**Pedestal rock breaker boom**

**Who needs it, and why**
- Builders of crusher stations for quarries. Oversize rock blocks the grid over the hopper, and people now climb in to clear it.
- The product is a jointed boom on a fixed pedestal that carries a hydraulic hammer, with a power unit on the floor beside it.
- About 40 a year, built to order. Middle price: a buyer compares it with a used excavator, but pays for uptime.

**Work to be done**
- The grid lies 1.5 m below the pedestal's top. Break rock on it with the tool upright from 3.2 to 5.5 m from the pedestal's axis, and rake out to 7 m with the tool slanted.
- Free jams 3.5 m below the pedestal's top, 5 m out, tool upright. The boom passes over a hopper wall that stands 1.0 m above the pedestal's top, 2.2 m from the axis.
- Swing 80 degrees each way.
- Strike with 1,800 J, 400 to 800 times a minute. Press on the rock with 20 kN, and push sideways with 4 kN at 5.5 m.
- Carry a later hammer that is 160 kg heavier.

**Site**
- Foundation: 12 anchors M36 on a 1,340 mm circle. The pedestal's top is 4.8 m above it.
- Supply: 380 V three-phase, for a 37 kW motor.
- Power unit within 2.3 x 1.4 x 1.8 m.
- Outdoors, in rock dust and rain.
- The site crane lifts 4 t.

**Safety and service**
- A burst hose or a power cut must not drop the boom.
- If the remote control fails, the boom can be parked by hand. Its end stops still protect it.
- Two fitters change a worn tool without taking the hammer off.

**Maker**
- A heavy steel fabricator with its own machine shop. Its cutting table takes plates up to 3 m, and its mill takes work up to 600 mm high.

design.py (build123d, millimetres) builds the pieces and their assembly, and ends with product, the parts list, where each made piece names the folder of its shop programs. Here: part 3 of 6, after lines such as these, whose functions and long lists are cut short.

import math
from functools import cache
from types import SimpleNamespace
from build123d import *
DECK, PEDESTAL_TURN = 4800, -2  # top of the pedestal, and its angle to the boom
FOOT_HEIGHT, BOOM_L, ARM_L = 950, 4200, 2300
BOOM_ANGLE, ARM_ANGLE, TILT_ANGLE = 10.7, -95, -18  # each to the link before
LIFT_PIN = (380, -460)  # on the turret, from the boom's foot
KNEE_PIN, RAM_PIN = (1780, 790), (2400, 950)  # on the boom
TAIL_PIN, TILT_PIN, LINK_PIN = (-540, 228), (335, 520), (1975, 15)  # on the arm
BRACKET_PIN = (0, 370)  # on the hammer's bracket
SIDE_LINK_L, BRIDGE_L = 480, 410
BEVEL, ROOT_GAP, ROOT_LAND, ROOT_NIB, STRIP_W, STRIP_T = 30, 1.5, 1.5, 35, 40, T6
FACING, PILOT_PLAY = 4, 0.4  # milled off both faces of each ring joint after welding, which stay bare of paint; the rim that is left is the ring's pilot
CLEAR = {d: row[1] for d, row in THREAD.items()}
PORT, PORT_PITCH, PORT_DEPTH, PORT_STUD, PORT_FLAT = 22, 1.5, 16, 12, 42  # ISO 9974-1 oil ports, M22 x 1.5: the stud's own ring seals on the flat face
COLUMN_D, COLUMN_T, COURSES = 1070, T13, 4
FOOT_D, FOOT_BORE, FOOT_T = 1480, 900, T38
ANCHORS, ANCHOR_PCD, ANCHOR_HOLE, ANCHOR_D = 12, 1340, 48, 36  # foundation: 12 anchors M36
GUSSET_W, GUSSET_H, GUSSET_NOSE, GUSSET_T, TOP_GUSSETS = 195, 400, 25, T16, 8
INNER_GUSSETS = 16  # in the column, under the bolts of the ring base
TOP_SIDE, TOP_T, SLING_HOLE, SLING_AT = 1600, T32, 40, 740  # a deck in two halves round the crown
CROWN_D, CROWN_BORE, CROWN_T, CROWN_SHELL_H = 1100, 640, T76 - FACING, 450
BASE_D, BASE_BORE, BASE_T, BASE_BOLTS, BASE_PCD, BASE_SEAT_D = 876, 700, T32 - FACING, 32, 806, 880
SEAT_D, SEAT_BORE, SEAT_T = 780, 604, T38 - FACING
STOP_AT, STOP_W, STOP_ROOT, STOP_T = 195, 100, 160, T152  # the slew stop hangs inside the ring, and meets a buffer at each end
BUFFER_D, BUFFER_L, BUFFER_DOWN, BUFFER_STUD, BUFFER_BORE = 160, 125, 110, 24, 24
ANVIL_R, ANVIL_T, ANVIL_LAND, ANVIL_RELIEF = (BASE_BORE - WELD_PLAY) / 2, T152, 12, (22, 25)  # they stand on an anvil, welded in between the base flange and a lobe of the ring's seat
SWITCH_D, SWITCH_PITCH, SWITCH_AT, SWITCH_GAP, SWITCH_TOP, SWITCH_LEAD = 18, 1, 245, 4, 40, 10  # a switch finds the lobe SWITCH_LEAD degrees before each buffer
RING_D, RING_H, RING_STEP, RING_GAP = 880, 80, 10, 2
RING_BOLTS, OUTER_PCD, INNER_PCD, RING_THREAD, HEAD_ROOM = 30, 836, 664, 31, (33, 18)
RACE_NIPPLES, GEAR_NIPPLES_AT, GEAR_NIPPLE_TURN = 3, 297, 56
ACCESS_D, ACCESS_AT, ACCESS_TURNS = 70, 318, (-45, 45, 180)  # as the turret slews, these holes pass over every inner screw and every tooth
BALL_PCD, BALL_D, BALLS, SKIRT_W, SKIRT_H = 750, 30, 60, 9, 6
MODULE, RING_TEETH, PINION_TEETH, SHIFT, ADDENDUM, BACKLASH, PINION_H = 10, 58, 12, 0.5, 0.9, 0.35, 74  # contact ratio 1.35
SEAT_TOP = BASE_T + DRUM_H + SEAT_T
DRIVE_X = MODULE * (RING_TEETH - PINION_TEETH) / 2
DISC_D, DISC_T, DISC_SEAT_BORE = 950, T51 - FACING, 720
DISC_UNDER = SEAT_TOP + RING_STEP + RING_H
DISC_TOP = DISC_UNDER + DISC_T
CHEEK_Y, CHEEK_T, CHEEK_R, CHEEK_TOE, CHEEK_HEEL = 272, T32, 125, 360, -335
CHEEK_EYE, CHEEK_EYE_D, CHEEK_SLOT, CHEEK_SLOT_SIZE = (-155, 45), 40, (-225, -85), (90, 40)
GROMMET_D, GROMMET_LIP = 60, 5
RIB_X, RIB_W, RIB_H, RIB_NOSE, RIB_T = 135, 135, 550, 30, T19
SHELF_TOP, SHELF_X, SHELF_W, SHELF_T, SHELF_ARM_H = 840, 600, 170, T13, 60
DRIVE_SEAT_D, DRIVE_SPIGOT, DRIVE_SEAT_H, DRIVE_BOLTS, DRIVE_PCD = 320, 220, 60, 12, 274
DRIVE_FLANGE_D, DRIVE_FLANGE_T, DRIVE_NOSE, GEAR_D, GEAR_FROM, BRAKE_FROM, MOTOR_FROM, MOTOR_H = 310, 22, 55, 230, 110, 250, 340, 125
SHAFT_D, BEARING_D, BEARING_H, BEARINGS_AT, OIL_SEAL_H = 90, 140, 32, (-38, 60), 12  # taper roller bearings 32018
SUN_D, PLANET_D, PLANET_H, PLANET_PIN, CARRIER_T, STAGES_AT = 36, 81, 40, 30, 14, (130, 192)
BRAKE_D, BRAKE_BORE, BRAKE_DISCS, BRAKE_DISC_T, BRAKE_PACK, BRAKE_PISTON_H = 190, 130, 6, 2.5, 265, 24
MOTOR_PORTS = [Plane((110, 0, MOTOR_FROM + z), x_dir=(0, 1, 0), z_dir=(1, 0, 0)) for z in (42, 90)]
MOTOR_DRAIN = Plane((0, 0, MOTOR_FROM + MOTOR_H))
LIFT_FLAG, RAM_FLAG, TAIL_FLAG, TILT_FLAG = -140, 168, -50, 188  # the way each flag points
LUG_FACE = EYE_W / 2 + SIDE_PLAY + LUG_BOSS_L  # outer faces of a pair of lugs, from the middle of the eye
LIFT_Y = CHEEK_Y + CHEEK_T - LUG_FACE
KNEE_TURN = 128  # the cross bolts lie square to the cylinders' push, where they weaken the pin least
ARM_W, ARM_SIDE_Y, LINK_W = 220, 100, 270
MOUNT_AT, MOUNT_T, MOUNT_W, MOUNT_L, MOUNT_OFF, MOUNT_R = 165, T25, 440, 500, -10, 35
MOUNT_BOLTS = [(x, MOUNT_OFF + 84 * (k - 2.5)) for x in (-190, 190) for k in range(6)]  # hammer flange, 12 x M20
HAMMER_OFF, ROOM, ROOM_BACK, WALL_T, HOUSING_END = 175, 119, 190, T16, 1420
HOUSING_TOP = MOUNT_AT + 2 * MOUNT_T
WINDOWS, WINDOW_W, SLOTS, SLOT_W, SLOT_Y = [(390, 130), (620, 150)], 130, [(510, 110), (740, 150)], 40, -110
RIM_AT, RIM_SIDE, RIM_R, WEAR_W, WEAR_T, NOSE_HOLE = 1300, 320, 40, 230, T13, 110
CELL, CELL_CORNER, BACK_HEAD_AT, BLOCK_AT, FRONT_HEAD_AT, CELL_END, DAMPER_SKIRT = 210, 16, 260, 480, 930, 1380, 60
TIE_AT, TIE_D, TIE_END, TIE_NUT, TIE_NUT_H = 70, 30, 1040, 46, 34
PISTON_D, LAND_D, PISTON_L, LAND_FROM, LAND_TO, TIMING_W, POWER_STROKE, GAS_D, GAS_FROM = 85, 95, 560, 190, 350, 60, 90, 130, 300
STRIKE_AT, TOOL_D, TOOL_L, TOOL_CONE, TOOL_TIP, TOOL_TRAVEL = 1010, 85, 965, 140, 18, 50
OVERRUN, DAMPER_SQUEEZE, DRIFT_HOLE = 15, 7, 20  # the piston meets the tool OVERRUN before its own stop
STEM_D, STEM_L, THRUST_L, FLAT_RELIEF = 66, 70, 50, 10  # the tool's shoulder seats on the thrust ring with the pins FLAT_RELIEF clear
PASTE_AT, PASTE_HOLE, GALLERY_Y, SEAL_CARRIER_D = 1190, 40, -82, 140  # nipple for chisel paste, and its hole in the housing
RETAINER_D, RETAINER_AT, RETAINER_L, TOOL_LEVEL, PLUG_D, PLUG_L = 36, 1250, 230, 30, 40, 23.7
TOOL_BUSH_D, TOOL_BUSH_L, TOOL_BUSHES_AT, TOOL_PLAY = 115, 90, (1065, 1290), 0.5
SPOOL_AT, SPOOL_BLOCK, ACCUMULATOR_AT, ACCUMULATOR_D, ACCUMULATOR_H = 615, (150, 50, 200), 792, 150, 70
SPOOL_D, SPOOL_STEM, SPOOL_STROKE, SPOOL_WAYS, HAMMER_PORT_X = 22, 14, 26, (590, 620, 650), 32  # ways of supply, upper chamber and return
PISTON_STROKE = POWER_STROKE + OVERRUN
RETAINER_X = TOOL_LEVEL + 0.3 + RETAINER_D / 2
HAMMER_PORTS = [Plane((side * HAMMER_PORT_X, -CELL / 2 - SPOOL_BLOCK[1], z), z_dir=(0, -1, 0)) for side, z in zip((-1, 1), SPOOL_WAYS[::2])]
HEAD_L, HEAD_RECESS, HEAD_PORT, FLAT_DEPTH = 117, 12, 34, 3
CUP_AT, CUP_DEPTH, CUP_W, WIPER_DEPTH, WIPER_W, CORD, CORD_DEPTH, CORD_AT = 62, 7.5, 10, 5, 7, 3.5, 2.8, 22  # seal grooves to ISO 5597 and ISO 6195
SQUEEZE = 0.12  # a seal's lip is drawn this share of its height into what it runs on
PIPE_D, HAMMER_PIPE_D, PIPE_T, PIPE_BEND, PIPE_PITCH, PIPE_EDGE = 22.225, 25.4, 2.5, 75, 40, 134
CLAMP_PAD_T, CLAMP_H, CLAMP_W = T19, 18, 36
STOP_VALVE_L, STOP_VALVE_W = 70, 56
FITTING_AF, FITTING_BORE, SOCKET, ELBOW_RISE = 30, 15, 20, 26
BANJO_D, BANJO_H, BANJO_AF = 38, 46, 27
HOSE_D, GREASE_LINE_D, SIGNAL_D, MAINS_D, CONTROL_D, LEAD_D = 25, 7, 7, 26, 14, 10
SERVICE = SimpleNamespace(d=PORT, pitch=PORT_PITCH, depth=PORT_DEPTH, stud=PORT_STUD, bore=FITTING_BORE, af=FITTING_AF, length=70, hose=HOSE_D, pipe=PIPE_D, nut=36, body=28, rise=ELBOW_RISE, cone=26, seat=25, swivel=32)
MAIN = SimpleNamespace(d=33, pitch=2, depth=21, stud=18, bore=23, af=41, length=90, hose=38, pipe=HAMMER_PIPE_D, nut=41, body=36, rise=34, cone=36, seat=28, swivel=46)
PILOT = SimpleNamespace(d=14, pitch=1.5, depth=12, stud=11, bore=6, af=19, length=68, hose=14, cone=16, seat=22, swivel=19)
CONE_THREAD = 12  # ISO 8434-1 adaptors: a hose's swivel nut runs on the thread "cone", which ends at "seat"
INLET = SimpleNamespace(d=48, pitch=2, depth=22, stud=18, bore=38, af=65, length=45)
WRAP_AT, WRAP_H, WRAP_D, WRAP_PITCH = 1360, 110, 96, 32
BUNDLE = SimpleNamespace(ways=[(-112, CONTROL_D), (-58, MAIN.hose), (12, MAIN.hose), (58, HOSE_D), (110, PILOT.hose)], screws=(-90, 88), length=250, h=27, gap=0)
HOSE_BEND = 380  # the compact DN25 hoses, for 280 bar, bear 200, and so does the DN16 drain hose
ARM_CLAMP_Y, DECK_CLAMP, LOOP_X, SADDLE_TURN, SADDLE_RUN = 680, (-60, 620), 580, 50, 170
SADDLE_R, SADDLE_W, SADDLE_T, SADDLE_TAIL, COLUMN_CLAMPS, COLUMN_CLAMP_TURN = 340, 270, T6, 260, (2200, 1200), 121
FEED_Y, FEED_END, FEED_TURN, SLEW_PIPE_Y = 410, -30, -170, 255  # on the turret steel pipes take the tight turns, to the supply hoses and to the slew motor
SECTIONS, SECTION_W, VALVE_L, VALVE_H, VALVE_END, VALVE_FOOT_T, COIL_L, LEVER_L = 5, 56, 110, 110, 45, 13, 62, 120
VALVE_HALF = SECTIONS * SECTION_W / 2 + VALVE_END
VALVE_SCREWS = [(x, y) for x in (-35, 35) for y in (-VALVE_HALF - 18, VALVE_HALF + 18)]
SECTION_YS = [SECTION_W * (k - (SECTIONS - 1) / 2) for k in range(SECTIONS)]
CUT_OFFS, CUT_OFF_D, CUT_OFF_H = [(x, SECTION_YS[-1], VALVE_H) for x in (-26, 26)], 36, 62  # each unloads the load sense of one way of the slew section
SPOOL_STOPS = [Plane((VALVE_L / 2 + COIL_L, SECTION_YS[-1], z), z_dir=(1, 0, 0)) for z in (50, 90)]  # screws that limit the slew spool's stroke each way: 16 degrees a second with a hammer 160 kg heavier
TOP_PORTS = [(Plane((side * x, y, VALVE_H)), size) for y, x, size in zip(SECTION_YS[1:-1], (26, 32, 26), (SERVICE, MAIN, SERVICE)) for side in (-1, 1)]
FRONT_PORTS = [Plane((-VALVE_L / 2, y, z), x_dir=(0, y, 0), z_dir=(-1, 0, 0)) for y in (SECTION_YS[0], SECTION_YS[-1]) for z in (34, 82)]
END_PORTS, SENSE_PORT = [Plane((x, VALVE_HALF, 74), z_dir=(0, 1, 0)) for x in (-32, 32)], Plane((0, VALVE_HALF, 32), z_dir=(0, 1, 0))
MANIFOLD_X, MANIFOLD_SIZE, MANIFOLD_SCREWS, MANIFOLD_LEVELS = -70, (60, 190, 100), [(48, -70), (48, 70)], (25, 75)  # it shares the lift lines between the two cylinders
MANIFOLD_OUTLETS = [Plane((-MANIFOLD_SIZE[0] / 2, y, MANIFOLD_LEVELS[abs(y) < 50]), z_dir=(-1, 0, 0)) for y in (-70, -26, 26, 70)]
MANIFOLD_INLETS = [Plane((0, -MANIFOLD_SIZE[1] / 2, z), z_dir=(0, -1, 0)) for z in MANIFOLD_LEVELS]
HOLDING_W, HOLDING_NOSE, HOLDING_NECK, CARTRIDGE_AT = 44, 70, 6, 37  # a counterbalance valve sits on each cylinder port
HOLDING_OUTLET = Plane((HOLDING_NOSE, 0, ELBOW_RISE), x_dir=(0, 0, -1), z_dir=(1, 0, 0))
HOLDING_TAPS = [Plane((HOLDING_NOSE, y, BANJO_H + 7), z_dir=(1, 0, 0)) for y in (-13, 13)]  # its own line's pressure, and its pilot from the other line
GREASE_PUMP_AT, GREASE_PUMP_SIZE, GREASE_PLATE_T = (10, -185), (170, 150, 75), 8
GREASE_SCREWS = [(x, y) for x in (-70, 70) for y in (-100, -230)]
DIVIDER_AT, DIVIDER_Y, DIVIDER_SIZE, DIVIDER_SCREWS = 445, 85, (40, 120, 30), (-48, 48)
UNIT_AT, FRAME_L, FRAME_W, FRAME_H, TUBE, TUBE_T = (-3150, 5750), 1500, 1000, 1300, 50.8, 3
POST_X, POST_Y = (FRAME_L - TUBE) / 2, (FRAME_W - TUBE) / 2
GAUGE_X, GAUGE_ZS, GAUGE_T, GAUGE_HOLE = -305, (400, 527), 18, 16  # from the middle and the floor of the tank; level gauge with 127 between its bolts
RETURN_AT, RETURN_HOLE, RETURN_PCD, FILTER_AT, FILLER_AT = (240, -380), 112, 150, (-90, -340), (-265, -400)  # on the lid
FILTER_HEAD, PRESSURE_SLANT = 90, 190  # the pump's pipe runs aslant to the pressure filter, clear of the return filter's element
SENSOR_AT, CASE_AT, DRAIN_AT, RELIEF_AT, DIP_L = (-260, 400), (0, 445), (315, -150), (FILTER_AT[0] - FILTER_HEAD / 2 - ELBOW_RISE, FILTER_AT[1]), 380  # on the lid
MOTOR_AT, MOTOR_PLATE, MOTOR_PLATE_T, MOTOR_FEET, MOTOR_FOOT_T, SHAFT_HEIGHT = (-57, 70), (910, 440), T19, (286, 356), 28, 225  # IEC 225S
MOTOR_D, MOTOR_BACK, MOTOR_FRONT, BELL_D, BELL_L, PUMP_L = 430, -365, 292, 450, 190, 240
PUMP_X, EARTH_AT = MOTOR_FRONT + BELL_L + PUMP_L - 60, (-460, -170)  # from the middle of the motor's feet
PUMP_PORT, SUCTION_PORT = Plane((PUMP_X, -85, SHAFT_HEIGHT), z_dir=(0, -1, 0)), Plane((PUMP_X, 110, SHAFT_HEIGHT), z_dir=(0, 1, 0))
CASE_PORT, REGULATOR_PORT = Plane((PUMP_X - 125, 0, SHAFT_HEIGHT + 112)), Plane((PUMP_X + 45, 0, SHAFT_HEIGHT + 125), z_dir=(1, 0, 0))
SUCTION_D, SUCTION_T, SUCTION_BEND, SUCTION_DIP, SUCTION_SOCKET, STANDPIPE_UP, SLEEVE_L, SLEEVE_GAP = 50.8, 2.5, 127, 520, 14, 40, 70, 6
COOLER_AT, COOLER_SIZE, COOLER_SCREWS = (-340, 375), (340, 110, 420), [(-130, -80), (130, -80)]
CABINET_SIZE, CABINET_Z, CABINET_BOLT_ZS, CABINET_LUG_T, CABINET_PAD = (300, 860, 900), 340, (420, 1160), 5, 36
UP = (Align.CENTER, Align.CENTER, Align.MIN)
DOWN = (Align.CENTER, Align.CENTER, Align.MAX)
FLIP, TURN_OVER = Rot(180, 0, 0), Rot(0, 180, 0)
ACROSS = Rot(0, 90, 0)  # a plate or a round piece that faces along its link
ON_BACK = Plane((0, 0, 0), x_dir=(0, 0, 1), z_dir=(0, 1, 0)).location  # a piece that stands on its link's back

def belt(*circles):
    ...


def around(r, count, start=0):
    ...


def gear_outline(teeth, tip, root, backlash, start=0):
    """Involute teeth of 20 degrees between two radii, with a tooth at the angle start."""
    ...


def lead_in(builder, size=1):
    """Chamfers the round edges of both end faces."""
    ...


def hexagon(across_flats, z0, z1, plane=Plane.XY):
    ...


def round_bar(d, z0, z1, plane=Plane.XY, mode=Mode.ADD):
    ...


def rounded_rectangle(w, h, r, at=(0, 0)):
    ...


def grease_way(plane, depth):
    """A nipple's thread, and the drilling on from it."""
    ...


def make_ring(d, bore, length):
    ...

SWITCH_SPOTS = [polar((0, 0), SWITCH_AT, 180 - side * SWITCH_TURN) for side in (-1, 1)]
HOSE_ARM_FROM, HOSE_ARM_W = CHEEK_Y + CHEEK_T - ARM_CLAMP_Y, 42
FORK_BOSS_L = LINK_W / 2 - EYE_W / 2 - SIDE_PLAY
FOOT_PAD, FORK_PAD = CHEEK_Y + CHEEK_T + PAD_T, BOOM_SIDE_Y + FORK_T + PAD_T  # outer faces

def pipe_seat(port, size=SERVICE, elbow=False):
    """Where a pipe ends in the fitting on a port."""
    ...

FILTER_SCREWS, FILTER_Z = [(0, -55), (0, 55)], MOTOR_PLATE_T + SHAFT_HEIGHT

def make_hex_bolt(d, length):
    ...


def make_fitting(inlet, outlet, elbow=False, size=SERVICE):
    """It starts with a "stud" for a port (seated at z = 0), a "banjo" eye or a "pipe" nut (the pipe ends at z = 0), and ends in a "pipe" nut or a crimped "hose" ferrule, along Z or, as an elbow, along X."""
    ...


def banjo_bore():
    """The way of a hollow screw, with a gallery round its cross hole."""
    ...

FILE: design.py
def make_hollow_screw():
    with BuildPart() as screw:
        round_bar(PORT, -PORT_STUD, BANJO_H)
        hexagon(BANJO_AF, BANJO_H, BANJO_H + 12)
        round_bar(FITTING_BORE - 1, -PORT_STUD, ELBOW_RISE + 8, mode=Mode.SUBTRACT)
        round_bar(12, -PORT, PORT, fitting_mouth(True), Mode.SUBTRACT)
    return screw.part


def fitting_mouth(elbow, size=SERVICE):
    return Plane((0, 0, size.rise), x_dir=(0, 0, -1), z_dir=(1, 0, 0)) if elbow else Plane.XY


def make_clamp_half(clamp):
    """Half a pipe or hose clamp; z = 0 is the lines' centre."""
    with BuildPart() as half:
        with Locations((0, 0, clamp.gap)):
            Box(clamp.length, CLAMP_W - 4, clamp.h - clamp.gap, align=UP)
        for x, d in clamp.ways:
            with Locations(Pos(x, 0) * Rot(90, 0, 0)):
                Hole(d / 2)
        with Locations(*((x, 0) for x in clamp.screws)):
            Hole(CLEAR[8] / 2)
    return half.part


def pipe_reach(size):
    """From a cylinder's axis to that of its pipe."""
    return size.head / 2 - FLAT_DEPTH + ELBOW_RISE


def make_pipe_band(size):
    with BuildPart() as band:
        Cylinder(size.tube / 2 + 1.5, 25)
        with Locations((pipe_reach(size), 0)):
            Cylinder(PIPE_D / 2 + 1.5, 25)
            Box(pipe_reach(size) - size.tube / 2, 3, 25, align=(Align.MAX, Align.CENTER, Align.CENTER))
            Hole(PIPE_D / 2)
        Hole(size.tube / 2)
    return band.part


def make_adaptor(size, dip=0):
    """A stud for a port (seated at z = 0) with a threaded cone for a swivel nut, and a tube that dips into the tank."""
    with BuildPart() as adaptor:
        round_bar(size.d, -size.stud, 0)
        hexagon(size.af, 0, size.seat - CONE_THREAD - 3)
        round_bar(size.cone, 0, size.seat)
        if dip:
            round_bar(size.bore + 3, -dip, 0)
        Hole(size.bore / 2)
    return adaptor.part


def make_hose_end(size):
    """Its nut turns freely on the crimped nipple until it is tight, so the hose is never twisted; z = 0 is the port's face."""
    with BuildPart() as end:
        hexagon(size.swivel, size.seat - CONE_THREAD, size.seat + 9)
        round_bar(size.bore + 6, size.seat, size.length)
        round_bar(size.hose + 6, size.seat + 14, size.length)
        Hole(size.bore / 2)
        round_bar(size.cone, 0, size.seat, mode=Mode.SUBTRACT)
        round_bar(size.hose, size.length - 28, size.length, mode=Mode.SUBTRACT)
    return end.part


def make_dip_stud():
    with BuildPart() as fitting:
        add(make_fitting("stud", "pipe"))
        round_bar(FITTING_BORE + 3, -DIP_L, 0)
        round_bar(FITTING_BORE - 1, -DIP_L, 0, mode=Mode.SUBTRACT)
    return fitting.part


def make_stop_valve():
    """A ball valve that shuts a hammer line while the hammer is off; the pipe ends at z = 0, and a spanner turns its stem."""
    with BuildPart() as valve:
        hexagon(MAIN.nut, -SOCKET, 10)
        extrude(Pos(0, 0, 10) * rounded_rectangle(STOP_VALVE_W, STOP_VALVE_W, 4), amount=STOP_VALVE_L - 10)
        round_bar(MAIN.cone, STOP_VALVE_L, STOP_VALVE_L + MAIN.seat)
        hexagon(17, 0, STOP_VALVE_W / 2 + 14, Plane((0, 0, STOP_VALVE_L / 2 + 5), z_dir=(1, 0, 0)))
        Hole(MAIN.pipe / 2 - PIPE_T)
        round_bar(MAIN.pipe, -SOCKET, 0, mode=Mode.SUBTRACT)
    return valve.part


def ports(planes, size=SERVICE):
    for plane in planes:
        round_bar(size.d, -size.depth, 1, plane, Mode.SUBTRACT)
        round_bar(size.bore, -size.depth - 12, 0, plane, Mode.SUBTRACT)


# Bought: slewing ring, from the underside of its inner ring

RACE_Z, SKIRT_D = (RING_H + RING_STEP) / 2, BALL_PCD - RING_GAP + 2 * SKIRT_W
RACE_WAYS = [Plane(spot * Pos(0, 0, RACE_Z) * ACROSS) for spot in around((RING_D - PILOT_PLAY) / 2, RACE_NIPPLES, 180 / RACE_NIPPLES)]


def make_inner_ring():
    pitch = MODULE * RING_TEETH / 2
    with BuildPart() as ring:
        Cylinder((BALL_PCD - RING_GAP - PILOT_PLAY) / 2, RING_H, align=UP)
        extrude(gear_outline(RING_TEETH, pitch + MODULE * (1.25 + SHIFT), pitch - MODULE * (ADDENDUM - SHIFT), -BACKLASH / 2, -PEDESTAL_TURN), amount=RING_H, mode=Mode.SUBTRACT)
        with Locations((0, 0, RACE_Z)):
            Torus(BALL_PCD / 2, BALL_D / 2 + 0.05, mode=Mode.SUBTRACT)
        with Locations((0, 0, RING_H)), PolarLocations(INNER_PCD / 2, RING_BOLTS, 180 / RING_BOLTS):
            CounterBoreHole(CLEAR[20] / 2, HEAD_ROOM[0] / 2, HEAD_ROOM[1])
    return ring.part


def make_outer_ring():
    with BuildPart() as ring:
        round_bar(RING_D - PILOT_PLAY, RING_STEP, RING_STEP + RING_H)
        Hole((BALL_PCD + RING_GAP) / 2)
        round_bar(SKIRT_D, RING_STEP, RING_STEP + SKIRT_H / 2, mode=Mode.SUBTRACT)
        with Locations((0, 0, RACE_Z)):
            Torus(BALL_PCD / 2, BALL_D / 2 + 0.05, mode=Mode.SUBTRACT)
        with PolarLocations(OUTER_PCD / 2, RING_BOLTS, 180 / RING_BOLTS):
            Hole(CLEAR[20] / 2)
        round_bar(BALL_D + 2, BALL_PCD / 2, RING_D, Plane((0, 0, RACE_Z), z_dir=(1, 0, 0)), Mode.SUBTRACT)
        for way in RACE_WAYS:
            grease_way(way, (RING_D - BALL_PCD) / 2)
    return ring.part


def make_loading_plug():
    with BuildPart() as plug:
        round_bar(BALL_D + 2.04, (BALL_PCD + BALL_D) / 2 + 0.1, RING_D / 2 - 1, Plane((0, 0, RACE_Z), z_dir=(1, 0, 0)))
    return plug.part


def make_ring_seal():
    """It is pressed into a rebate of the outer ring, and wipes on the inner one."""
    return make_ring(SKIRT_D + 0.4, SKIRT_D - 2 * SKIRT_W * (1 + SQUEEZE), SKIRT_H)


def make_ball_row():
    """The balls in their cage."""
    with BuildPart() as row:
        round_bar(BALL_PCD + RING_GAP / 2, RACE_Z - 8, RACE_Z + 8)
        Hole((BALL_PCD - RING_GAP / 2) / 2)
        with Locations((0, 0, RACE_Z)), PolarLocations(BALL_PCD / 2, BALLS):
            Sphere(BALL_D / 2, rotation=(0, 90, 0))
    return row.part


def make_buffer():
    with BuildPart() as buffer:
        Cylinder(BUFFER_D / 2, BUFFER_L, align=UP)
        fillet(buffer.edges().sort_by(Axis.Z)[-1], 8)
        round_bar(BUFFER_BORE, 12, BUFFER_L, mode=Mode.SUBTRACT)
        Hole(CLEAR[12] / 2)
    return buffer.part


def make_slew_switch():
    """z = 0 is under its lock nut, on the turret's disc."""
    with BuildPart() as switch:
        round_bar(SWITCH_D, SEAT_TOP + SWITCH_GAP - DISC_TOP, SWITCH_TOP - 15)
        hexagon(24, 0, 6)
        round_bar(14, 0, SWITCH_TOP)  # M12 plug
    return switch.part


def make_access_plug():
    with BuildPart() as plug:
        Cylinder(ACCESS_D / 2 + 0.7, 20, align=DOWN)
        chamfer(plug.edges().sort_by(Axis.Z)[0], 3)
        round_bar(ACCESS_D + 10, 0, 3)
    return plug.part

def make_grommet():
    """It is pushed into the cheek's eye, and keeps the grease line off its edge; z = 0 is the cheek's outer face."""
    with BuildPart() as grommet:
        round_bar(GROMMET_D, -GROMMET_LIP, 0)
        Cylinder(CHEEK_EYE_D / 2 + 0.7, CHEEK_T, align=UP)
        Hole(GREASE_LINE_D)
        lead_in(grommet, 2)
    return grommet.part


# Bought: slew drive, from the underside of its flange

PINION_Z = SEAT_TOP + (RING_H - PINION_H) / 2 - DISC_UNDER - DRIVE_SEAT_H
PLANET_SEATS = around((SUN_D + PLANET_D) / 2, 3)


def make_drive_housing():
    with BuildPart() as housing:
        round_bar(DRIVE_SPIGOT - 0.1, -DRIVE_NOSE, GEAR_FROM)
        round_bar(DRIVE_FLANGE_D, 0, DRIVE_FLANGE_T)
        round_bar(GEAR_D, GEAR_FROM, BRAKE_FROM)
        Hole(BEARING_D / 2 - 8)
        round_bar(BEARING_D, -DRIVE_NOSE, BEARINGS_AT[0] + BEARING_H, mode=Mode.SUBTRACT)
        round_bar(BEARING_D, BEARINGS_AT[1], BRAKE_FROM, mode=Mode.SUBTRACT)
        round_bar(SUN_D + 2 * PLANET_D, GEAR_FROM + 4, BRAKE_FROM, mode=Mode.SUBTRACT)  # the fixed ring gear of both stages
        with PolarLocations(DRIVE_PCD / 2, DRIVE_BOLTS, 180 / DRIVE_BOLTS):
            Hole(CLEAR[16] / 2)
    return housing.part


def carrier(z):
    """A disc under the planets at z, with their three pins."""
    round_bar(SUN_D + PLANET_D + PLANET_PIN + 16, z - CARRIER_T, z)
    with Locations((0, 0, z)), Locations(*PLANET_SEATS):
        Cylinder(PLANET_PIN / 2, PLANET_H, align=UP)


def make_pinion_shaft():
    pitch, top = MODULE * PINION_TEETH / 2, BEARINGS_AT[1] + BEARING_H
    with BuildPart() as shaft:
        extrude(Pos(0, 0, PINION_Z) * gear_outline(PINION_TEETH, pitch + MODULE * (ADDENDUM + SHIFT), pitch - MODULE * (1.25 - SHIFT), BACKLASH / 2), amount=PINION_H)
        round_bar(SHAFT_D + 10, PINION_Z, BEARINGS_AT[0])
        round_bar(SHAFT_D, BEARINGS_AT[0], STAGES_AT[0])
        round_bar(SHAFT_D + 16, top, top + 12)  # split ring that holds the preload
        carrier(STAGES_AT[0])
    return shaft.part


def make_taper_bearing():
    with BuildPart() as bearing:
        Cylinder(BEARING_D / 2, BEARING_H, align=UP)
        Hole(SHAFT_D / 2 + 0.02)
        with BuildSketch(Plane.XZ), Locations(((SHAFT_D + BEARING_D) / 4 - 3, 0), ((SHAFT_D + BEARING_D) / 4 + 2, BEARING_H)):
            Rectangle(8, 8)
        revolve(axis=Axis.Z, mode=Mode.SUBTRACT)
    return bearing.part


def make_first_carrier():
    with BuildPart() as first:
        round_bar(SUN_D - 0.4, STAGES_AT[0] + 1, STAGES_AT[1])  # sun of the second stage
        carrier(STAGES_AT[1])
    return first.part


def make_slew_rotor():
    with BuildPart() as rotor:
        round_bar(SUN_D - 0.4, STAGES_AT[1] + 1, MOTOR_FROM + 30)  # sun of the first stage, brake hub and motor shaft
        round_bar(90, MOTOR_FROM + 30, MOTOR_FROM + 95)
        with Locations((0, 0, MOTOR_FROM + 95)), PolarLocations(32, 9):
            Hole(8, 50)
    return rotor.part


def make_brake_housing():
    with BuildPart() as housing:
        round_bar(GEAR_D, BRAKE_FROM, BRAKE_FROM + 12)
        round_bar(BRAKE_D, BRAKE_FROM, MOTOR_FROM)
        round_bar(SUN_D + 4, BRAKE_FROM, BRAKE_PACK, mode=Mode.SUBTRACT)
        round_bar(BRAKE_BORE, BRAKE_PACK, MOTOR_FROM, mode=Mode.SUBTRACT)
    return housing.part


def make_slew_motor():
    with BuildPart() as motor:
        round_bar(BRAKE_D - 10, MOTOR_FROM, MOTOR_FROM + 16)
        extrude(Pos(0, 0, MOTOR_FROM) * rounded_rectangle(130, 130, 25), amount=MOTOR_H)
        with Locations(sum((port.origin for port in MOTOR_PORTS), Vector()) / 2):
            Box(50, 70, 100, align=(Align.MAX, Align.CENTER, Align.CENTER))  # cross-port relief valves
        round_bar(SUN_D, MOTOR_FROM, MOTOR_FROM + 30, mode=Mode.SUBTRACT)
        round_bar(92, MOTOR_FROM + 29, MOTOR_FROM + 95.2, mode=Mode.SUBTRACT)
        ports([*MOTOR_PORTS, MOTOR_DRAIN])
        round_bar(FITTING_BORE, MOTOR_FROM + 90, MOTOR_FROM + MOTOR_H, mode=Mode.SUBTRACT)
    return motor.part


# Bought: the hammer's power cell, along the hammer's axis

TIE_SEATS = [(x * TIE_AT, y * TIE_AT) for x in (-1, 1) for y in (-1, 1)]
PISTON_TOP = STRIKE_AT - PISTON_L
LANDS = (PISTON_TOP + LAND_FROM - PISTON_STROKE, PISTON_TOP + LAND_TO)  # the bore in which the piston's lands run
CHAMBERS = UPPER, SPILL, SIGNAL, LOWER = (LANDS[0] + 8, 676, 704, LANDS[1] - 8)  # its grooves
SPOOL_Y, SPOOL_ENDS = -(CELL + SPOOL_BLOCK[1]) / 2, (SPOOL_WAYS[0] - 9 - SPOOL_STROKE, SIGNAL + 4)
CELL_SEALS_AT = (BLOCK_AT + 12, BLOCK_AT + 34, FRONT_HEAD_AT - 60, FRONT_HEAD_AT - 30)
# Oil stands in the lower chamber, and lifts the piston against the gas while the spool vents the upper one. At the top the lower land uncovers the signal groove:
# the spool joins both chambers, and the gas strikes. At the bottom the timing groove spills the signal, and the oil on the spool's stem sets it back.
OIL_WAYS = [(20, (-HAMMER_PORT_X, SPOOL_Y, SPOOL_WAYS[0]), (-HAMMER_PORT_X, GALLERY_Y, SPOOL_WAYS[0]), (-HAMMER_PORT_X, GALLERY_Y, LOWER), (0, GALLERY_Y, LOWER)),
            (15, (0, -PISTON_D / 2, LOWER), (0, -CELL / 2, LOWER)),
            (14, (-HAMMER_PORT_X, SPOOL_Y, SPOOL_WAYS[0]), (0, SPOOL_Y, SPOOL_WAYS[0])),
            (15, (0, -PISTON_D / 2, UPPER), (0, GALLERY_Y, UPPER), (0, GALLERY_Y, SPOOL_WAYS[1]), (0, SPOOL_Y, SPOOL_WAYS[1])),
            (16, (0, SPOOL_Y, SPOOL_WAYS[2]), (HAMMER_PORT_X, SPOOL_Y, SPOOL_WAYS[2])),
            (6, (0, -PISTON_D / 2, SIGNAL), (0, SPOOL_Y, SIGNAL)),
            (8, (0, -PISTON_D / 2, SPILL), (0, GALLERY_Y, SPILL), (HAMMER_PORT_X, GALLERY_Y, SPILL), (HAMMER_PORT_X, GALLERY_Y, SPOOL_WAYS[2]), (HAMMER_PORT_X, SPOOL_Y, SPOOL_WAYS[2])),
            (6, (-HAMMER_PORT_X, SPOOL_Y, SPOOL_WAYS[0]), (-HAMMER_PORT_X, SPOOL_Y, SPOOL_ENDS[0] - SPOOL_STROKE - 4), (0, SPOOL_Y, SPOOL_ENDS[0] - SPOOL_STROKE - 4))]
PASTE_WAY = Plane((0, -CELL / 2, PASTE_AT), z_dir=(0, -1, 0))


def drilling(d, *corners):
    """Holes that cross at each corner, each a little finer than the one before; their plugged mouths are left out"""
    for k, (a, b) in enumerate(zip(corners, corners[1:])):
        way = Vector(b) - Vector(a)
        round_bar(d - 0.5 * k, -1, way.length + (1 if b == corners[-1] else d / 2), Plane(a, z_dir=way), Mode.SUBTRACT)


def cell_block(z0, z1, side=CELL, mode=Mode.ADD):
    corners = [(s * a, s * b) for s in (1, -1) for a, b in ((side / 2, CELL_CORNER - side / 2), (side / 2, side / 2 - CELL_CORNER), (side / 2 - CELL_CORNER, side / 2), (CELL_CORNER - side / 2, side / 2))]
    extrude(Pos(0, 0, z0) * Face(Wire.make_polygon(corners)), amount=z1 - z0, mode=mode)


def make_back_head():
    with BuildPart() as head:
        cell_block(BACK_HEAD_AT, BLOCK_AT)
        round_bar(GAS_D, GAS_FROM, BLOCK_AT, mode=Mode.SUBTRACT)  # nitrogen
        hexagon(32, 0, 24, Plane((0, -CELL / 2, WINDOWS[0][0]), z_dir=(0, -1, 0)))  # charging valve
        with Locations((0, 0, BLOCK_AT)), Locations(*TIE_SEATS):
            Hole(TIE_D / 2 + 0.5)
    return head.part


def make_cylinder_block():
    with BuildPart() as block:
        cell_block(BLOCK_AT, FRONT_HEAD_AT)
        round_bar(PISTON_D + 0.1, BLOCK_AT, FRONT_HEAD_AT, mode=Mode.SUBTRACT)
        round_bar(LAND_D + 0.1, *LANDS, mode=Mode.SUBTRACT)
        round_bar(SEAL_CARRIER_D, BLOCK_AT, LANDS[0], mode=Mode.SUBTRACT)
        for z in CHAMBERS:
            round_bar(LAND_D + 16, z - 8, z + 8, mode=Mode.SUBTRACT)
        for z in CELL_SEALS_AT[2:]:
            round_bar(PISTON_D + 2 * CUP_DEPTH, z, z + CUP_W, mode=Mode.SUBTRACT)
        for way in OIL_WAYS:
            drilling(*way)
        with Locations((0, 0, BLOCK_AT)), Locations(*TIE_SEATS):
            Hole(TIE_D / 2 + 0.5)
    return block.part


def make_seal_carrier():
    """It follows the piston into the block, and the back head holds it there."""
    with BuildPart() as ring:
        round_bar(SEAL_CARRIER_D, BLOCK_AT, LANDS[0])
        round_bar(PISTON_D + 0.1, BLOCK_AT, LANDS[0], mode=Mode.SUBTRACT)
        for z in CELL_SEALS_AT[:2]:
            round_bar(PISTON_D + 2 * CUP_DEPTH, z, z + CUP_W, mode=Mode.SUBTRACT)
    return ring.part


def make_front_head():
    with BuildPart() as head:
        cell_block(FRONT_HEAD_AT, CELL_END)
        round_bar(TOOL_D + 10, FRONT_HEAD_AT, CELL_END, mode=Mode.SUBTRACT)
        round_bar(TOOL_BUSH_D, TOOL_BUSHES_AT[0] - THRUST_L, CELL_END, mode=Mode.SUBTRACT)
        grease_way(PASTE_WAY, CELL / 2 + GALLERY_Y)
        upper, lower = (z + TOOL_BUSH_L / 2 for z in TOOL_BUSHES_AT)
        drilling(8, (0, -TOOL_D / 2, upper), (0, GALLERY_Y, upper), (0, GALLERY_Y, lower), (0, -TOOL_D / 2, lower))
        with Locations((0, 0, FRONT_HEAD_AT)), Locations(*TIE_SEATS):
            Hole(TIE_D / 2, TIE_END - FRONT_HEAD_AT)
        with Locations(*(Pos(x, 0, RETAINER_AT) * Rot(90, 0, 0) for x in (-RETAINER_X, RETAINER_X))):
            Hole(RETAINER_D / 2 + 0.1)
    return head.part


def make_thrust_ring():
    """z = 0 is the face that lies on the upper tool bush; its cone takes the tool's shoulder."""
    bore = STEM_D / 2 + 1
    with BuildPart() as ring:
        with BuildSketch(Plane.XZ):
            Polygon((bore, -THRUST_L), (TOOL_BUSH_D / 2, -THRUST_L), (TOOL_BUSH_D / 2, 0), (TOOL_D / 2, 0), (bore, bore - TOOL_D / 2), align=None)
        revolve(axis=Axis.Z)
    return ring.part


def make_tool_bush():
    with BuildPart() as bush:
        add(make_ring(TOOL_BUSH_D, TOOL_D + TOOL_PLAY, TOOL_BUSH_L))
        round_bar(TOOL_D + 6, TOOL_BUSH_L / 2 - 5, TOOL_BUSH_L / 2 + 5, mode=Mode.SUBTRACT)  # groove for the paste
        round_bar(8, 0, TOOL_BUSH_D, Plane((0, 0, TOOL_BUSH_L / 2), z_dir=(0, -1, 0)), Mode.SUBTRACT)
    return bush.part


def make_tie_bolt():
    with BuildPart() as bolt:
        round_bar(TIE_D, BACK_HEAD_AT - TIE_NUT_H - 6, TIE_END)
        hexagon(TIE_NUT, BACK_HEAD_AT - TIE_NUT_H, BACK_HEAD_AT)
    return bolt.part


def make_hammer_piston():
    with BuildPart() as piston:
        round_bar(PISTON_D, PISTON_TOP, STRIKE_AT)
        lead_in(piston, 5)
        round_bar(LAND_D, PISTON_TOP + LAND_FROM, PISTON_TOP + LAND_TO)
        with BuildSketch(Plane.XZ), Locations((LAND_D / 2, PISTON_TOP + (LAND_FROM + LAND_TO) / 2)):
            Rectangle(7, TIMING_W)  # timing groove
        revolve(axis=Axis.Z, mode=Mode.SUBTRACT)
    return piston.part


def make_spool_valve():
    axis = Plane((0, SPOOL_Y, 0))
    with BuildPart() as valve:
        with Locations((0, -CELL / 2, SPOOL_AT)):
            Box(*SPOOL_BLOCK, align=(Align.CENTER, Align.MAX, Align.CENTER))
        round_bar(SPOOL_D, *SPOOL_ENDS, axis, Mode.SUBTRACT)
        round_bar(SPOOL_STEM, SPOOL_ENDS[0] - SPOOL_STROKE - 8, SPOOL_ENDS[0], axis, Mode.SUBTRACT)
        for way in OIL_WAYS:
            drilling(*way)
        ports(HAMMER_PORTS, MAIN)
    return valve.part


def make_spool():
    """Its waist joins the upper chamber to the return."""
    axis, back = Plane((0, SPOOL_Y, 0)), SPOOL_ENDS[0] + SPOOL_STROKE
    with BuildPart() as spool:
        round_bar(SPOOL_STEM - 0.04, SPOOL_ENDS[0] - 2, SPOOL_ENDS[1], axis)
        round_bar(SPOOL_D - 0.04, back, SPOOL_WAYS[1] - 8, axis)
        round_bar(SPOOL_D - 0.04, SPOOL_WAYS[2] + 4, SIGNAL - 4, axis)
    return spool.part


def make_accumulator():
    with BuildPart() as accumulator:
        Cylinder(ACCUMULATOR_D / 2, ACCUMULATOR_H, align=UP)
        fillet(accumulator.edges().sort_by(Axis.Z)[-1], 25)
        with BuildSketch(Plane.XZ):
            Polygon((0, 0), (7, 0), (7, 12), (35, 12), (55, 33), (35, 55), (0, 55), align=None)
        revolve(axis=Axis.Z, mode=Mode.SUBTRACT)
    return accumulator.part


def make_top_damper():
    """At its free height: the bracket's plate squeezes it."""
    top = MOUNT_AT + MOUNT_T - DAMPER_SQUEEZE
    with BuildPart() as damper:
        extrude(Pos(0, 0, top) * rounded_rectangle(2 * ROOM, ROOM + ROOM_BACK, 12, (0, (ROOM - ROOM_BACK) / 2)), amount=BACK_HEAD_AT + DAMPER_SKIRT - top)
        cell_block(BACK_HEAD_AT, BLOCK_AT, mode=Mode.SUBTRACT)
        with Locations((0, 0, BACK_HEAD_AT)), Locations(*TIE_SEATS):
            Hole(TIE_NUT * 0.65)
    return damper.part


def make_bottom_damper():
    with BuildPart() as damper:
        extrude(Pos(0, 0, CELL_END - DAMPER_SKIRT) * rounded_rectangle(2 * ROOM, 2 * ROOM, 12), amount=HOUSING_END - CELL_END + DAMPER_SKIRT)
        cell_block(FRONT_HEAD_AT, CELL_END, mode=Mode.SUBTRACT)
        round_bar(NOSE_HOLE, CELL_END, HOUSING_END, mode=Mode.SUBTRACT)
    return damper.part


def make_rubber_plug():
    with BuildPart() as plug:
        Cylinder(PLUG_D / 2 + 0.7, PLUG_L, align=DOWN)
        round_bar(PLUG_D + 4, -PLUG_L, -WALL_T - 0.5)  # the barb behind the wall
        chamfer(plug.edges().sort_by(Axis.Z)[0], 4)
    return plug.part


# Bought: valves and lubrication

def make_valve_bank():
    with BuildPart() as bank:
        Box(VALVE_L, 2 * VALVE_HALF, VALVE_H - 8, align=UP)
        Box(VALVE_L, 2 * VALVE_HALF + 70, VALVE_FOOT_T, align=UP)
        with Locations(*((0, y) for y in SECTION_YS)):
            Box(VALVE_L, SECTION_W - 3, VALVE_H, align=UP)
            with Locations((VALVE_L / 2, 0, 25)):
                Box(COIL_L, SECTION_W - 6, 75, align=(Align.MIN, Align.CENTER, Align.MIN))  # electric pilot modules
        with Locations(*VALVE_SCREWS):
            Hole(CLEAR[10] / 2)
        for stop in SPOOL_STOPS:
            hexagon(8, 0, 12, stop)
        for port, size in VALVE_PORTS:
            ports([port], size)
    return bank.part


VALVE_PORTS = [*TOP_PORTS, *((port, SERVICE) for port in FRONT_PORTS), *((port, MAIN) for port in END_PORTS), (SENSE_PORT, PILOT)]


def make_pilot_cap():
    with BuildPart() as cap:
        extrude(rounded_rectangle(COIL_L - 12, SECTION_W - 22, 5), amount=14)
    return cap.part


def make_cut_off():
    """A solenoid cartridge, open to the tank without current."""
    with BuildPart() as valve:
        hexagon(24, 0, 10)
        round_bar(CUT_OFF_D, 10, CUT_OFF_H - 8)
        round_bar(18, 0, CUT_OFF_H)
    return valve.part


def make_valve_lever():
    with BuildPart() as lever:
        Cylinder(5, LEVER_L, align=UP)
        round_bar(20, LEVER_L - 40, LEVER_L)
        fillet(lever.edges().sort_by(Axis.Z)[-1], 6)
    return lever.part


def make_holding_valve():
    """A hollow screw holds it on a cylinder's port, at z = 0, so that no pipe or hose lies between it and the load."""
    with BuildPart() as valve:
        round_bar(BANJO_D, 0, HOLDING_NECK)
        with Locations((-HOLDING_W / 2, 0, HOLDING_NECK)):
            Box(HOLDING_W / 2 + HOLDING_NOSE, HOLDING_W, BANJO_H - HOLDING_NECK, align=(Align.MIN, Align.CENTER, Align.MIN))
        hexagon(22, 0, 14, Plane((CARTRIDGE_AT, 0, BANJO_H), x_dir=(0, 1, 0)))  # counterbalance cartridge
        for tap in HOLDING_TAPS:
            with Locations(tap):
                Box(14, 14, 18, align=DOWN)
        banjo_bore()
        ports([HOLDING_OUTLET])
        round_bar(FITTING_BORE - 2, -HOLDING_NOSE, 0, HOLDING_OUTLET, Mode.SUBTRACT)
    return valve.part


def make_lift_manifold():
    depth, width, height = MANIFOLD_SIZE
    with BuildPart() as manifold:
        Box(depth, width, height, align=UP)
        Box(MANIFOLD_SCREWS[0][0] + 16, width, VALVE_FOOT_T, align=(Align.MIN, Align.CENTER, Align.MIN))
        with Locations(*MANIFOLD_SCREWS):
            Hole(CLEAR[10] / 2)
        ports(MANIFOLD_OUTLETS + MANIFOLD_INLETS)
        for inlet in MANIFOLD_INLETS:
            round_bar(FITTING_BORE + 1, 14 - width, 0, inlet, Mode.SUBTRACT)
    return manifold.part


def make_grease_pump():
    w, h, depth = GREASE_PUMP_SIZE
    with BuildPart() as pump:
        extrude(rounded_rectangle(w + 10, h + 10, 20), amount=depth)
        extrude(rounded_rectangle(w + 10, 2 * h, 12, (0, -100)), amount=GREASE_PLATE_T)
        with Locations(*GREASE_SCREWS):
            Hole(CLEAR[10] / 2)
    return pump.part


def make_grease_pump_cover():
    w, h, depth = GREASE_PUMP_SIZE
    with BuildPart() as cover:
        extrude(Pos(0, 0, depth) * rounded_rectangle(w, h, 22), amount=55)
        fillet(cover.edges().group_by(Axis.Z)[-1], 10)
        extrude(Pos(0, 0, depth + 55) * rounded_rectangle(100, 60, 6, (0, -8)), amount=-3, mode=Mode.SUBTRACT)
    return cover.part


def make_grease_pump_panel():
    with BuildPart() as panel:
        extrude(Pos(0, 0, GREASE_PUMP_SIZE[2] + 52) * rounded_rectangle(100, 60, 6, (0, -8)), amount=3)
    return panel.part


def make_grease_divider():
    with BuildPart() as divider:
        Box(*DIVIDER_SIZE, align=UP)
        with Locations(*((0, y) for y in DIVIDER_SCREWS)):
            Hole(CLEAR[8] / 2)
        for y in DIVIDER_OUTLETS:
            hexagon(11, 0, 24, Plane((-DIVIDER_SIZE[0] / 2, y, DIVIDER_SIZE[2] / 2), z_dir=(-1, 0, 0)))
    return divider.part


DIVIDER_OUTLETS = (-35, -21, -7, 7, 21, 35)


# Bought: power unit

MOTOR_AXIS = Plane((0, 0, SHAFT_HEIGHT), x_dir=(0, 1, 0), z_dir=(1, 0, 0))
FILTER_PORTS = [Plane((x * FILTER_HEAD / 2, y * FILTER_HEAD / 2, FILTER_Z), z_dir=(x, y, 0)) for x, y in ((1, 0), (0, -1))]
RELIEF_PORT, GAUGE_PORT = Plane((-FILTER_HEAD / 2, 0, FILTER_Z), x_dir=(0, 0, -1), z_dir=(-1, 0, 0)), Plane((0, 0, FILTER_Z + 35))
RELIEF_FOOT = pipe_seat(Plane.XY).Z
RETURN_PORT = Plane((-45, 45, 52), z_dir=(-1, 1, 0))
COOLER_PORTS = [Plane((x, -COOLER_SIZE[1] / 2, COOLER_SIZE[2] - 30), z_dir=(0, -1, 0)) for x in (-135, 135)]
FAN_TERMINAL = (-85, -COOLER_SIZE[1] / 2 - 85, COOLER_SIZE[2] / 2)


def make_motor():
    with BuildPart() as motor:
        round_bar(MOTOR_D - 50, MOTOR_BACK, MOTOR_FRONT, MOTOR_AXIS)
        round_bar(MOTOR_D, MOTOR_BACK, MOTOR_BACK + 160, MOTOR_AXIS)  # fan cowl
        fillet(motor.edges().filter_by(GeomType.CIRCLE).sort_by(Axis.X)[0], 45)
        round_bar(BELL_D, MOTOR_FRONT - 22, MOTOR_FRONT, MOTOR_AXIS)
        with Locations(MOTOR_AXIS.offset(MOTOR_BACK + 160)), PolarLocations(MOTOR_D / 2, 17, -10, 200, endpoint=True):
            Box(30, 6, 420, align=(Align.MAX, Align.CENTER, Align.MIN))  # fins
        with GridLocations(0, MOTOR_FEET[1] - 30, 1, 2):
            Box(MOTOR_FEET[0] + 80, 110, MOTOR_FOOT_T, align=UP)
        with GridLocations(0, 220, 1, 2):
            Box(MOTOR_FEET[0], 30, 100, align=UP)
        with Locations((60, -MOTOR_D / 2 - 15, SHAFT_HEIGHT + 70)):
            Box(150, 130, 150)  # terminal box
        with GridLocations(*MOTOR_FEET, 2, 2):
            Hole(18.5 / 2, MOTOR_FOOT_T)
    return motor.part


def make_pump():
    """Bell housing with its coupling, and the piston pump."""
    end = MOTOR_FRONT + BELL_L
    with BuildPart() as pump:
        with BuildSketch(Plane.XZ.shift_origin((0, 0, SHAFT_HEIGHT))):
            Polygon((MOTOR_FRONT, 0), (end + 140, 0), (end + 140, 90), (end, 100), (end, 125), (MOTOR_FRONT + 22, 180), (MOTOR_FRONT + 22, BELL_D / 2), (MOTOR_FRONT, BELL_D / 2), align=None)
        revolve(axis=Axis(MOTOR_AXIS.origin, (1, 0, 0)))
        with Locations((PUMP_X, 0, SHAFT_HEIGHT)):
            Box(120, 170, 190)
            with Locations((-20, 0, 95)):
                Box(130, 60, 60, align=UP)  # load-sensing regulator
        round_bar(INLET.d + 22, -30, 0, SUCTION_PORT)
        round_bar(SERVICE.d + 22, -30, 0, CASE_PORT)
        for port, size in PUMP_PORTS:
            ports([port], size)
    return pump.part


PUMP_PORTS = [(SUCTION_PORT, INLET), (PUMP_PORT, MAIN), (CASE_PORT, SERVICE), (REGULATOR_PORT, PILOT)]


def make_suction_union():
    with BuildPart() as union:
        round_bar(INLET.d, -INLET.stud, 0)
        hexagon(INLET.af, 0, INLET.length)
        Hole(INLET.bore / 2)
        round_bar(SUCTION_D, SUCTION_SOCKET, INLET.length, mode=Mode.SUBTRACT)
    return union.part


def make_sleeve():
    """A length of suction hose with two band clips."""
    with BuildPart() as sleeve:
        Cylinder(SUCTION_D / 2 + 6, SLEEVE_L)
        with Locations((0, 0, 11 - SLEEVE_L / 2), (0, 0, SLEEVE_L / 2 - 11)):
            Cylinder(SUCTION_D / 2 + 7, 12)
            with Locations((SUCTION_D / 2 + 11, 0)):
                Box(12, 26, 14)
        Hole(SUCTION_D / 2)
    return sleeve.part


def make_pressure_filter():
    with BuildPart() as housing:
        Box(50, 140, VALVE_FOOT_T, align=UP)
        Cylinder(38, FILTER_Z, align=UP)
        with Locations((0, 0, FILTER_Z)):
            Box(FILTER_HEAD, FILTER_HEAD, 70)
        hexagon(32, 0, 45, Plane((0, FILTER_HEAD / 2, FILTER_Z), z_dir=(0, 1, 0)))  # main relief cartridge
        with Locations(*FILTER_SCREWS):
            Hole(CLEAR[10] / 2)
        ports(FILTER_PORTS, MAIN)
        ports([RELIEF_PORT])
        ports([GAUGE_PORT], PILOT)
    return housing.part


def make_pressure_gauge():
    with BuildPart() as gauge:
        round_bar(PILOT.d, -PILOT.stud, 0)
        hexagon(PILOT.af, 0, 28)
        round_bar(68, -15, 15, Plane((0, 0, 58), z_dir=(0, -1, 0)))
    return gauge.part


def make_drain_valve():
    """A ball valve with a cap on its outlet."""
    with BuildPart() as valve:
        round_bar(PORT, -PORT_STUD, 0)
        hexagon(FITTING_AF, 0, 42)
        round_bar(26, 42, 56)
        round_bar(10, 0, 26, Plane((0, 0, 21), z_dir=(0, 1, 0)))
        with Locations((0, 26, 21)):
            Box(44, 5, 12)  # wing handle
    return valve.part


def make_return_filter():
    with BuildPart() as housing:
        round_bar(RETURN_HOLE - 4, -280, 0)
        round_bar(RETURN_PCD + 26, 0, VALVE_FOOT_T)
        round_bar(112, 0, 85)
        round_bar(MAIN.d + 21, -20, 0, RETURN_PORT)
        hexagon(36, 85, 100)
        with PolarLocations(RETURN_PCD / 2, 4):
            Hole(CLEAR[10] / 2)
        ports([RETURN_PORT], MAIN)
    return housing.part


def make_filler():
    with BuildPart() as filler:
        round_bar(PORT, -PORT_STUD, 0)
        hexagon(36, 0, 20)
        round_bar(80, 20, 65)
        fillet(filler.edges().sort_by(Axis.Z)[-1], 10)
    return filler.part


def make_level_gauge():
    with BuildPart() as gauge:
        extrude(rounded_rectangle(36, GAUGE_ZS[1] - GAUGE_ZS[0] + 36, 12), amount=GAUGE_T)
        with GridLocations(0, GAUGE_ZS[1] - GAUGE_ZS[0], 1, 2):
            Hole(CLEAR[10] / 2)
    return gauge.part


def make_banjo_bolt():
    with BuildPart() as bolt:
        add(make_hex_bolt(10, GAUGE_T + 12))
        round_bar(4, -GAUGE_T - 12, -6, mode=Mode.SUBTRACT)
        round_bar(3, -5, 5, Plane((0, 0, -GAUGE_T / 2), z_dir=(1, 0, 0)), Mode.SUBTRACT)
    return bolt.part


def make_tank_switch():
    with BuildPart() as switch:
        round_bar(PORT, -PORT_STUD, 0)
        round_bar(16, -280, 0)  # stem and float
        hexagon(FITTING_AF, 0, 14)
        round_bar(26, 14, 55)
    return switch.part


def make_earth_lug():
    with BuildPart() as lug:
        extrude(belt((0, 0, 8), (-20, 0, 4)), amount=2)
        round_bar(8, 16, 34, Plane((0, 0, 4.5), z_dir=(-1, 0, 0)))
        Hole(8.4 / 2)
    return lug.part


def make_cooler():
    w, depth, h = COOLER_SIZE
    with BuildPart() as cooler:
        Box(w, depth, h, align=UP)
        with Locations((0, -50)):
            Box(w, 100, VALVE_FOOT_T, align=UP)
        round_bar(280, 0, 40, Plane((0, -depth / 2, h / 2), z_dir=(0, -1, 0)))  # fan
        round_bar(110, 0, 110, Plane((0, -depth / 2, h / 2), z_dir=(0, -1, 0)))
        with Locations(FAN_TERMINAL):
            Box(40, 40, 40, align=(Align.MIN, Align.CENTER, Align.CENTER))
        round_bar(LEAD_D + 8, 0, 16, Plane(FAN_TERMINAL, z_dir=(-1, 0, 0)))  # its cable gland
        with Locations(*COOLER_SCREWS):
            Hole(CLEAR[10] / 2, 20)
        ports(COOLER_PORTS, MAIN)
    return cooler.part


def make_cabinet():
    """Its back is at x = 0, and its door faces -X."""
    depth, w, h = CABINET_SIZE
    with BuildPart() as cabinet:
        with Locations((0, 0, CABINET_Z)):
            Box(depth - 20, w, h, align=(Align.MAX, Align.CENTER, Align.MIN))
        with Locations((0, 0, CABINET_Z + 15)):
            Box(depth, w - 30, h - 30, align=(Align.MAX, Align.CENTER, Align.MIN))
        with Locations(*((0, 0, z) for z in CABINET_BOLT_ZS)):
            Box(CABINET_LUG_T, FRAME_W, 50, align=(Align.MAX, Align.CENTER, Align.CENTER))
        with Locations(*(Pos(0, y, z) * ACROSS for y in (-POST_Y, POST_Y) for z in CABINET_BOLT_ZS)):
            Hole(CLEAR[10] / 2)
    return cabinet.part


def make_cable_gland(d):
    with BuildPart() as gland:
        Cylinder(d / 2 + 7, 30, align=UP)
        fillet(gland.edges().sort_by(Axis.Z)[-1], 4)
        hexagon(d + 18, 0, 8)
        Hole(d / 2)
    return gland.part


def make_button(d):
    with BuildPart() as button:
        Cylinder(14, 14, align=UP)
        round_bar(d, 14, 26)
        fillet(button.edges().sort_by(Axis.Z)[-1], 4)
    return button.part


def make_lamp():
    with BuildPart() as lamp:
        Cylinder(15, 16, align=UP)
        fillet(lamp.edges().sort_by(Axis.Z)[-1], 8)
    return lamp.part


def make_isolator():
    """The handle of the main breaker."""
    with BuildPart() as handle:
        extrude(rounded_rectangle(66, 66, 6), amount=8)
        round_bar(52, 0, 20)
        extrude(rounded_rectangle(16, 64, 6), amount=40)
    return handle.part


# Where the links stand

def side_view(at, toward):
    return Plane(at, x_dir=toward, z_dir=(0, 1, 0)).location


def pointing(place, way=(0, 0, 1)):
    return (place * Pos(way)).position - place.position


def pair(at, z, over=FLIP):
    """Two places, z to each side of the middle and facing outward; the near one first."""
    return [at * over * Pos(0, 0, z), at * Pos(0, 0, z)]


def plates(at, z, t):
    """Two plates that lie the same way up, with their inner faces z from the middle."""
    return [at * Pos(0, 0, -z - t), at * Pos(0, 0, z)]


def each(places, *more):
    """Every one of more, on every one of places."""
    return [place * (step if isinstance(step, Location) else step.location if isinstance(step, Plane) else Pos(step)) for place in places for step in more]


def lifted(z, places):
    return each(places, (0, 0, z))


def backing(link, *seams):
    """The places of the strips behind a link's butt seams."""
    return lifted(-STRIP_T, each(each([link], *seams), ON_BACK))


def veer(r, angle):
    """From a line's frame, with X along it, round a bend to the right."""
    return Pos(0, -r) * Rot(0, 0, -angle) * Pos(0, r)


def dive(r, angle):
    """The same round a bend downward; upward if both are negative."""
    return Pos(0, 0, -r) * Rot(0, angle, 0) * Pos(0, 0, r)


PEDESTAL = Rot(0, 0, PEDESTAL_TURN)
TOP = PEDESTAL * Pos(0, 0, DECK)
CROWN, UNDER_TOP, COLUMN_WALL = TOP * Pos(0, 0, -CROWN_T), TOP * Pos(0, 0, FACING - TOP_T), math.sqrt((COLUMN_D / 2 - COLUMN_T) ** 2 - (GUSSET_T / 2) ** 2)
GUSSETS = [*each([PEDESTAL * Pos(0, 0, FOOT_T)], *each(around(COLUMN_D / 2, ANCHORS), Rot(90, 0, 0))), *each([CROWN], *each(around(-COLUMN_WALL, INNER_GUSSETS), Rot(-90, 0, 0)))]
INNER_RING, OUTER_RING = TOP * Pos(0, 0, SEAT_TOP), Pos(0, 0, DECK + SEAT_TOP)
DISC = Pos(0, 0, DECK + DISC_UNDER)
SLEW_STOP = DISC * Pos(-STOP_AT, 0, -FACING) * Rot(0, 0, 90) * Rot(-90, 0, 0)
ANVIL = INNER_RING * Pos(0, 0, -SEAT_T - ANVIL_T)
RIBS = [DISC * Pos(RIB_X, side * (CHEEK_Y + CHEEK_T), DISC_T) * Rot(0, 0, 90 * side) * Rot(90, 0, 0) for side in (-1, 1)]
SWITCHES = each(lifted(DISC_T, [DISC]), *SWITCH_SPOTS)

BASE_WASHERS = each(lifted(BASE_T, [TOP]), *around(BASE_PCD / 2, BASE_BOLTS, 180 / BASE_BOLTS))
RING_WASHERS = each([OUTER_RING * Pos(0, 0, RING_STEP) * FLIP], *each(around(OUTER_PCD / 2, RING_BOLTS, 180 / RING_BOLTS), Rot(0, 0, 30)))
BUNDLE_RISE = CLAMP_PAD_T + BUNDLE.h
HOSE_ARM = Pos(RIB_X - (RIB_T + HOSE_ARM_W) / 2, ARM_CLAMP_Y, DECK + SHELF_TOP + END_PORTS[0].origin.Z - BUNDLE_RISE) * Rot(0, 0, 90)
FEED_PAD, DECK_PAD = HOSE_ARM * Pos(FEED_Y - ARM_CLAMP_Y, 0), TOP * Pos(*DECK_CLAMP, FACING) * Rot(0, 0, 90)
COLUMN_PADS = [PEDESTAL * Rot(0, 0, COLUMN_CLAMP_TURN) * Plane((COLUMN_D / 2, 0, z), x_dir=(0, -1, 0), z_dir=(1, 0, 0)).location for z in COLUMN_CLAMPS]
HOSE_PADS = {"turret": [HOSE_ARM], "base": [DECK_PAD, *COLUMN_PADS]}
DECK_TURN = DECK_PAD * Rot(0, 0, 90) * Pos(CLAMP_W / 2, 0) * veer(HOSE_BEND, SADDLE_TURN)
SADDLE = DECK_TURN * Pos(SADDLE_RUN, 0)
DRIVE = DISC * Pos(DRIVE_X, 0, DRIVE_SEAT_H)
VALVE, MANIFOLD = Pos(SHELF_X, 0, DECK + SHELF_TOP), DISC * Pos(MANIFOLD_X, 0, DISC_T)
WRAP = Pos(SHELF_X, 0, DECK + WRAP_AT)
TURRET = side_view((0, 0, DECK + FOOT_HEIGHT), (-1, 0, 0))
GREASE_PUMP = TURRET * Pos(GREASE_PUMP_AT) * TURN_OVER * Pos(0, 0, CHEEK_Y + CHEEK_T)
BOOM = TURRET * Rot(0, 0, BOOM_ANGLE)
ARM = BOOM * Pos(BOOM_L, 0) * Rot(0, 0, ARM_ANGLE)
HAMMER = ARM * Pos(ARM_L, 0) * Rot(0, 0, TILT_ANGLE)
HOUSING = HAMMER * Pos(0, HAMMER_OFF)
POWER_CELL = HOUSING * ACROSS
HEAD_WASHERS, NUT_WASHERS = each(lifted(HOUSING_TOP, [POWER_CELL]), *MOUNT_BOLTS), each(each(lifted(MOUNT_AT, [POWER_CELL]), *MOUNT_BOLTS), FLIP)

# The pins, each turned the way of its keeper, flag or cross bolt
FOOT, PIVOT, KNEE = TURRET * Rot(0, 0, -90), BOOM * Pos(BOOM_L, 0) * Rot(0, 0, 180), BOOM * Pos(KNEE_PIN) * Rot(0, 0, KNEE_TURN)
LIFT_FEET = pair(TURRET * Pos(LIFT_PIN) * Rot(0, 0, LIFT_FLAG), LIFT_Y)
RAM_FOOT, TAIL, TILT_FOOT = (link * Pos(pin) * Rot(0, 0, flag) * FLIP for link, pin, flag in ((BOOM, RAM_PIN, RAM_FLAG), (ARM, TAIL_PIN, TAIL_FLAG), (ARM, TILT_PIN, TILT_FLAG)))
LINK_ROOT, BRACKET_TOP = ARM * Pos(LINK_PIN), HAMMER * Pos(BRACKET_PIN)
LINK_SPAN = BRACKET_TOP.position - LINK_ROOT.position
LINK_ANGLE = math.degrees(math.acos((SIDE_LINK_L ** 2 + LINK_SPAN.length ** 2 - BRIDGE_L ** 2) / (2 * SIDE_LINK_L * LINK_SPAN.length)))
SIDE_LINK = side_view(LINK_ROOT.position, LINK_SPAN) * Rot(0, 0, LINK_ANGLE)
KNUCKLE = SIDE_LINK * Pos(SIDE_LINK_L, 0)
BRIDGE = side_view(KNUCKLE.position, BRACKET_TOP.position - KNUCKLE.position)
LINK_PINS = {"links": each([SIDE_LINK, KNUCKLE], Rot(0, 0, 90)), "hammer": each([HAMMER], Rot(0, 0, 90)) + each([BRACKET_TOP], Rot(0, 0, 90))}
FLAGS = {"turret": lifted(LUG_FACE, LIFT_FEET), "boom": lifted(LUG_FACE, [RAM_FOOT]), "arm": lifted(LUG_FACE, [TAIL, TILT_FOOT])}
KEEPERS = {"turret": pair(FOOT, FOOT_PAD), "boom": pair(PIVOT, FORK_PAD)}
SHORT_ENDS = pair(BRIDGE * Rot(0, 0, 90), LINK_W / 2, TURN_OVER)
SHORT_BOSSES = each(SHORT_ENDS, Pos(0, 0, -FORK_BOSS_L / 2) * TURN_OVER)  # their bushes lie next to the rod's eye
LONG_BOSSES = {"arm": [LINK_ROOT * Rot(0, 0, 180), ARM * Pos(ARM_L, 0) * Rot(0, 0, -90)], "bridge": [BRIDGE * Pos(BRIDGE_L, 0)]}
FOOT_BOSS, PIVOT_BOSS = BOOM * Rot(0, 0, 45), ARM * Rot(0, 0, 150)


def boss_ends(bosses, length):
    return [end for boss in bosses for end in pair(boss, length / 2, TURN_OVER)]
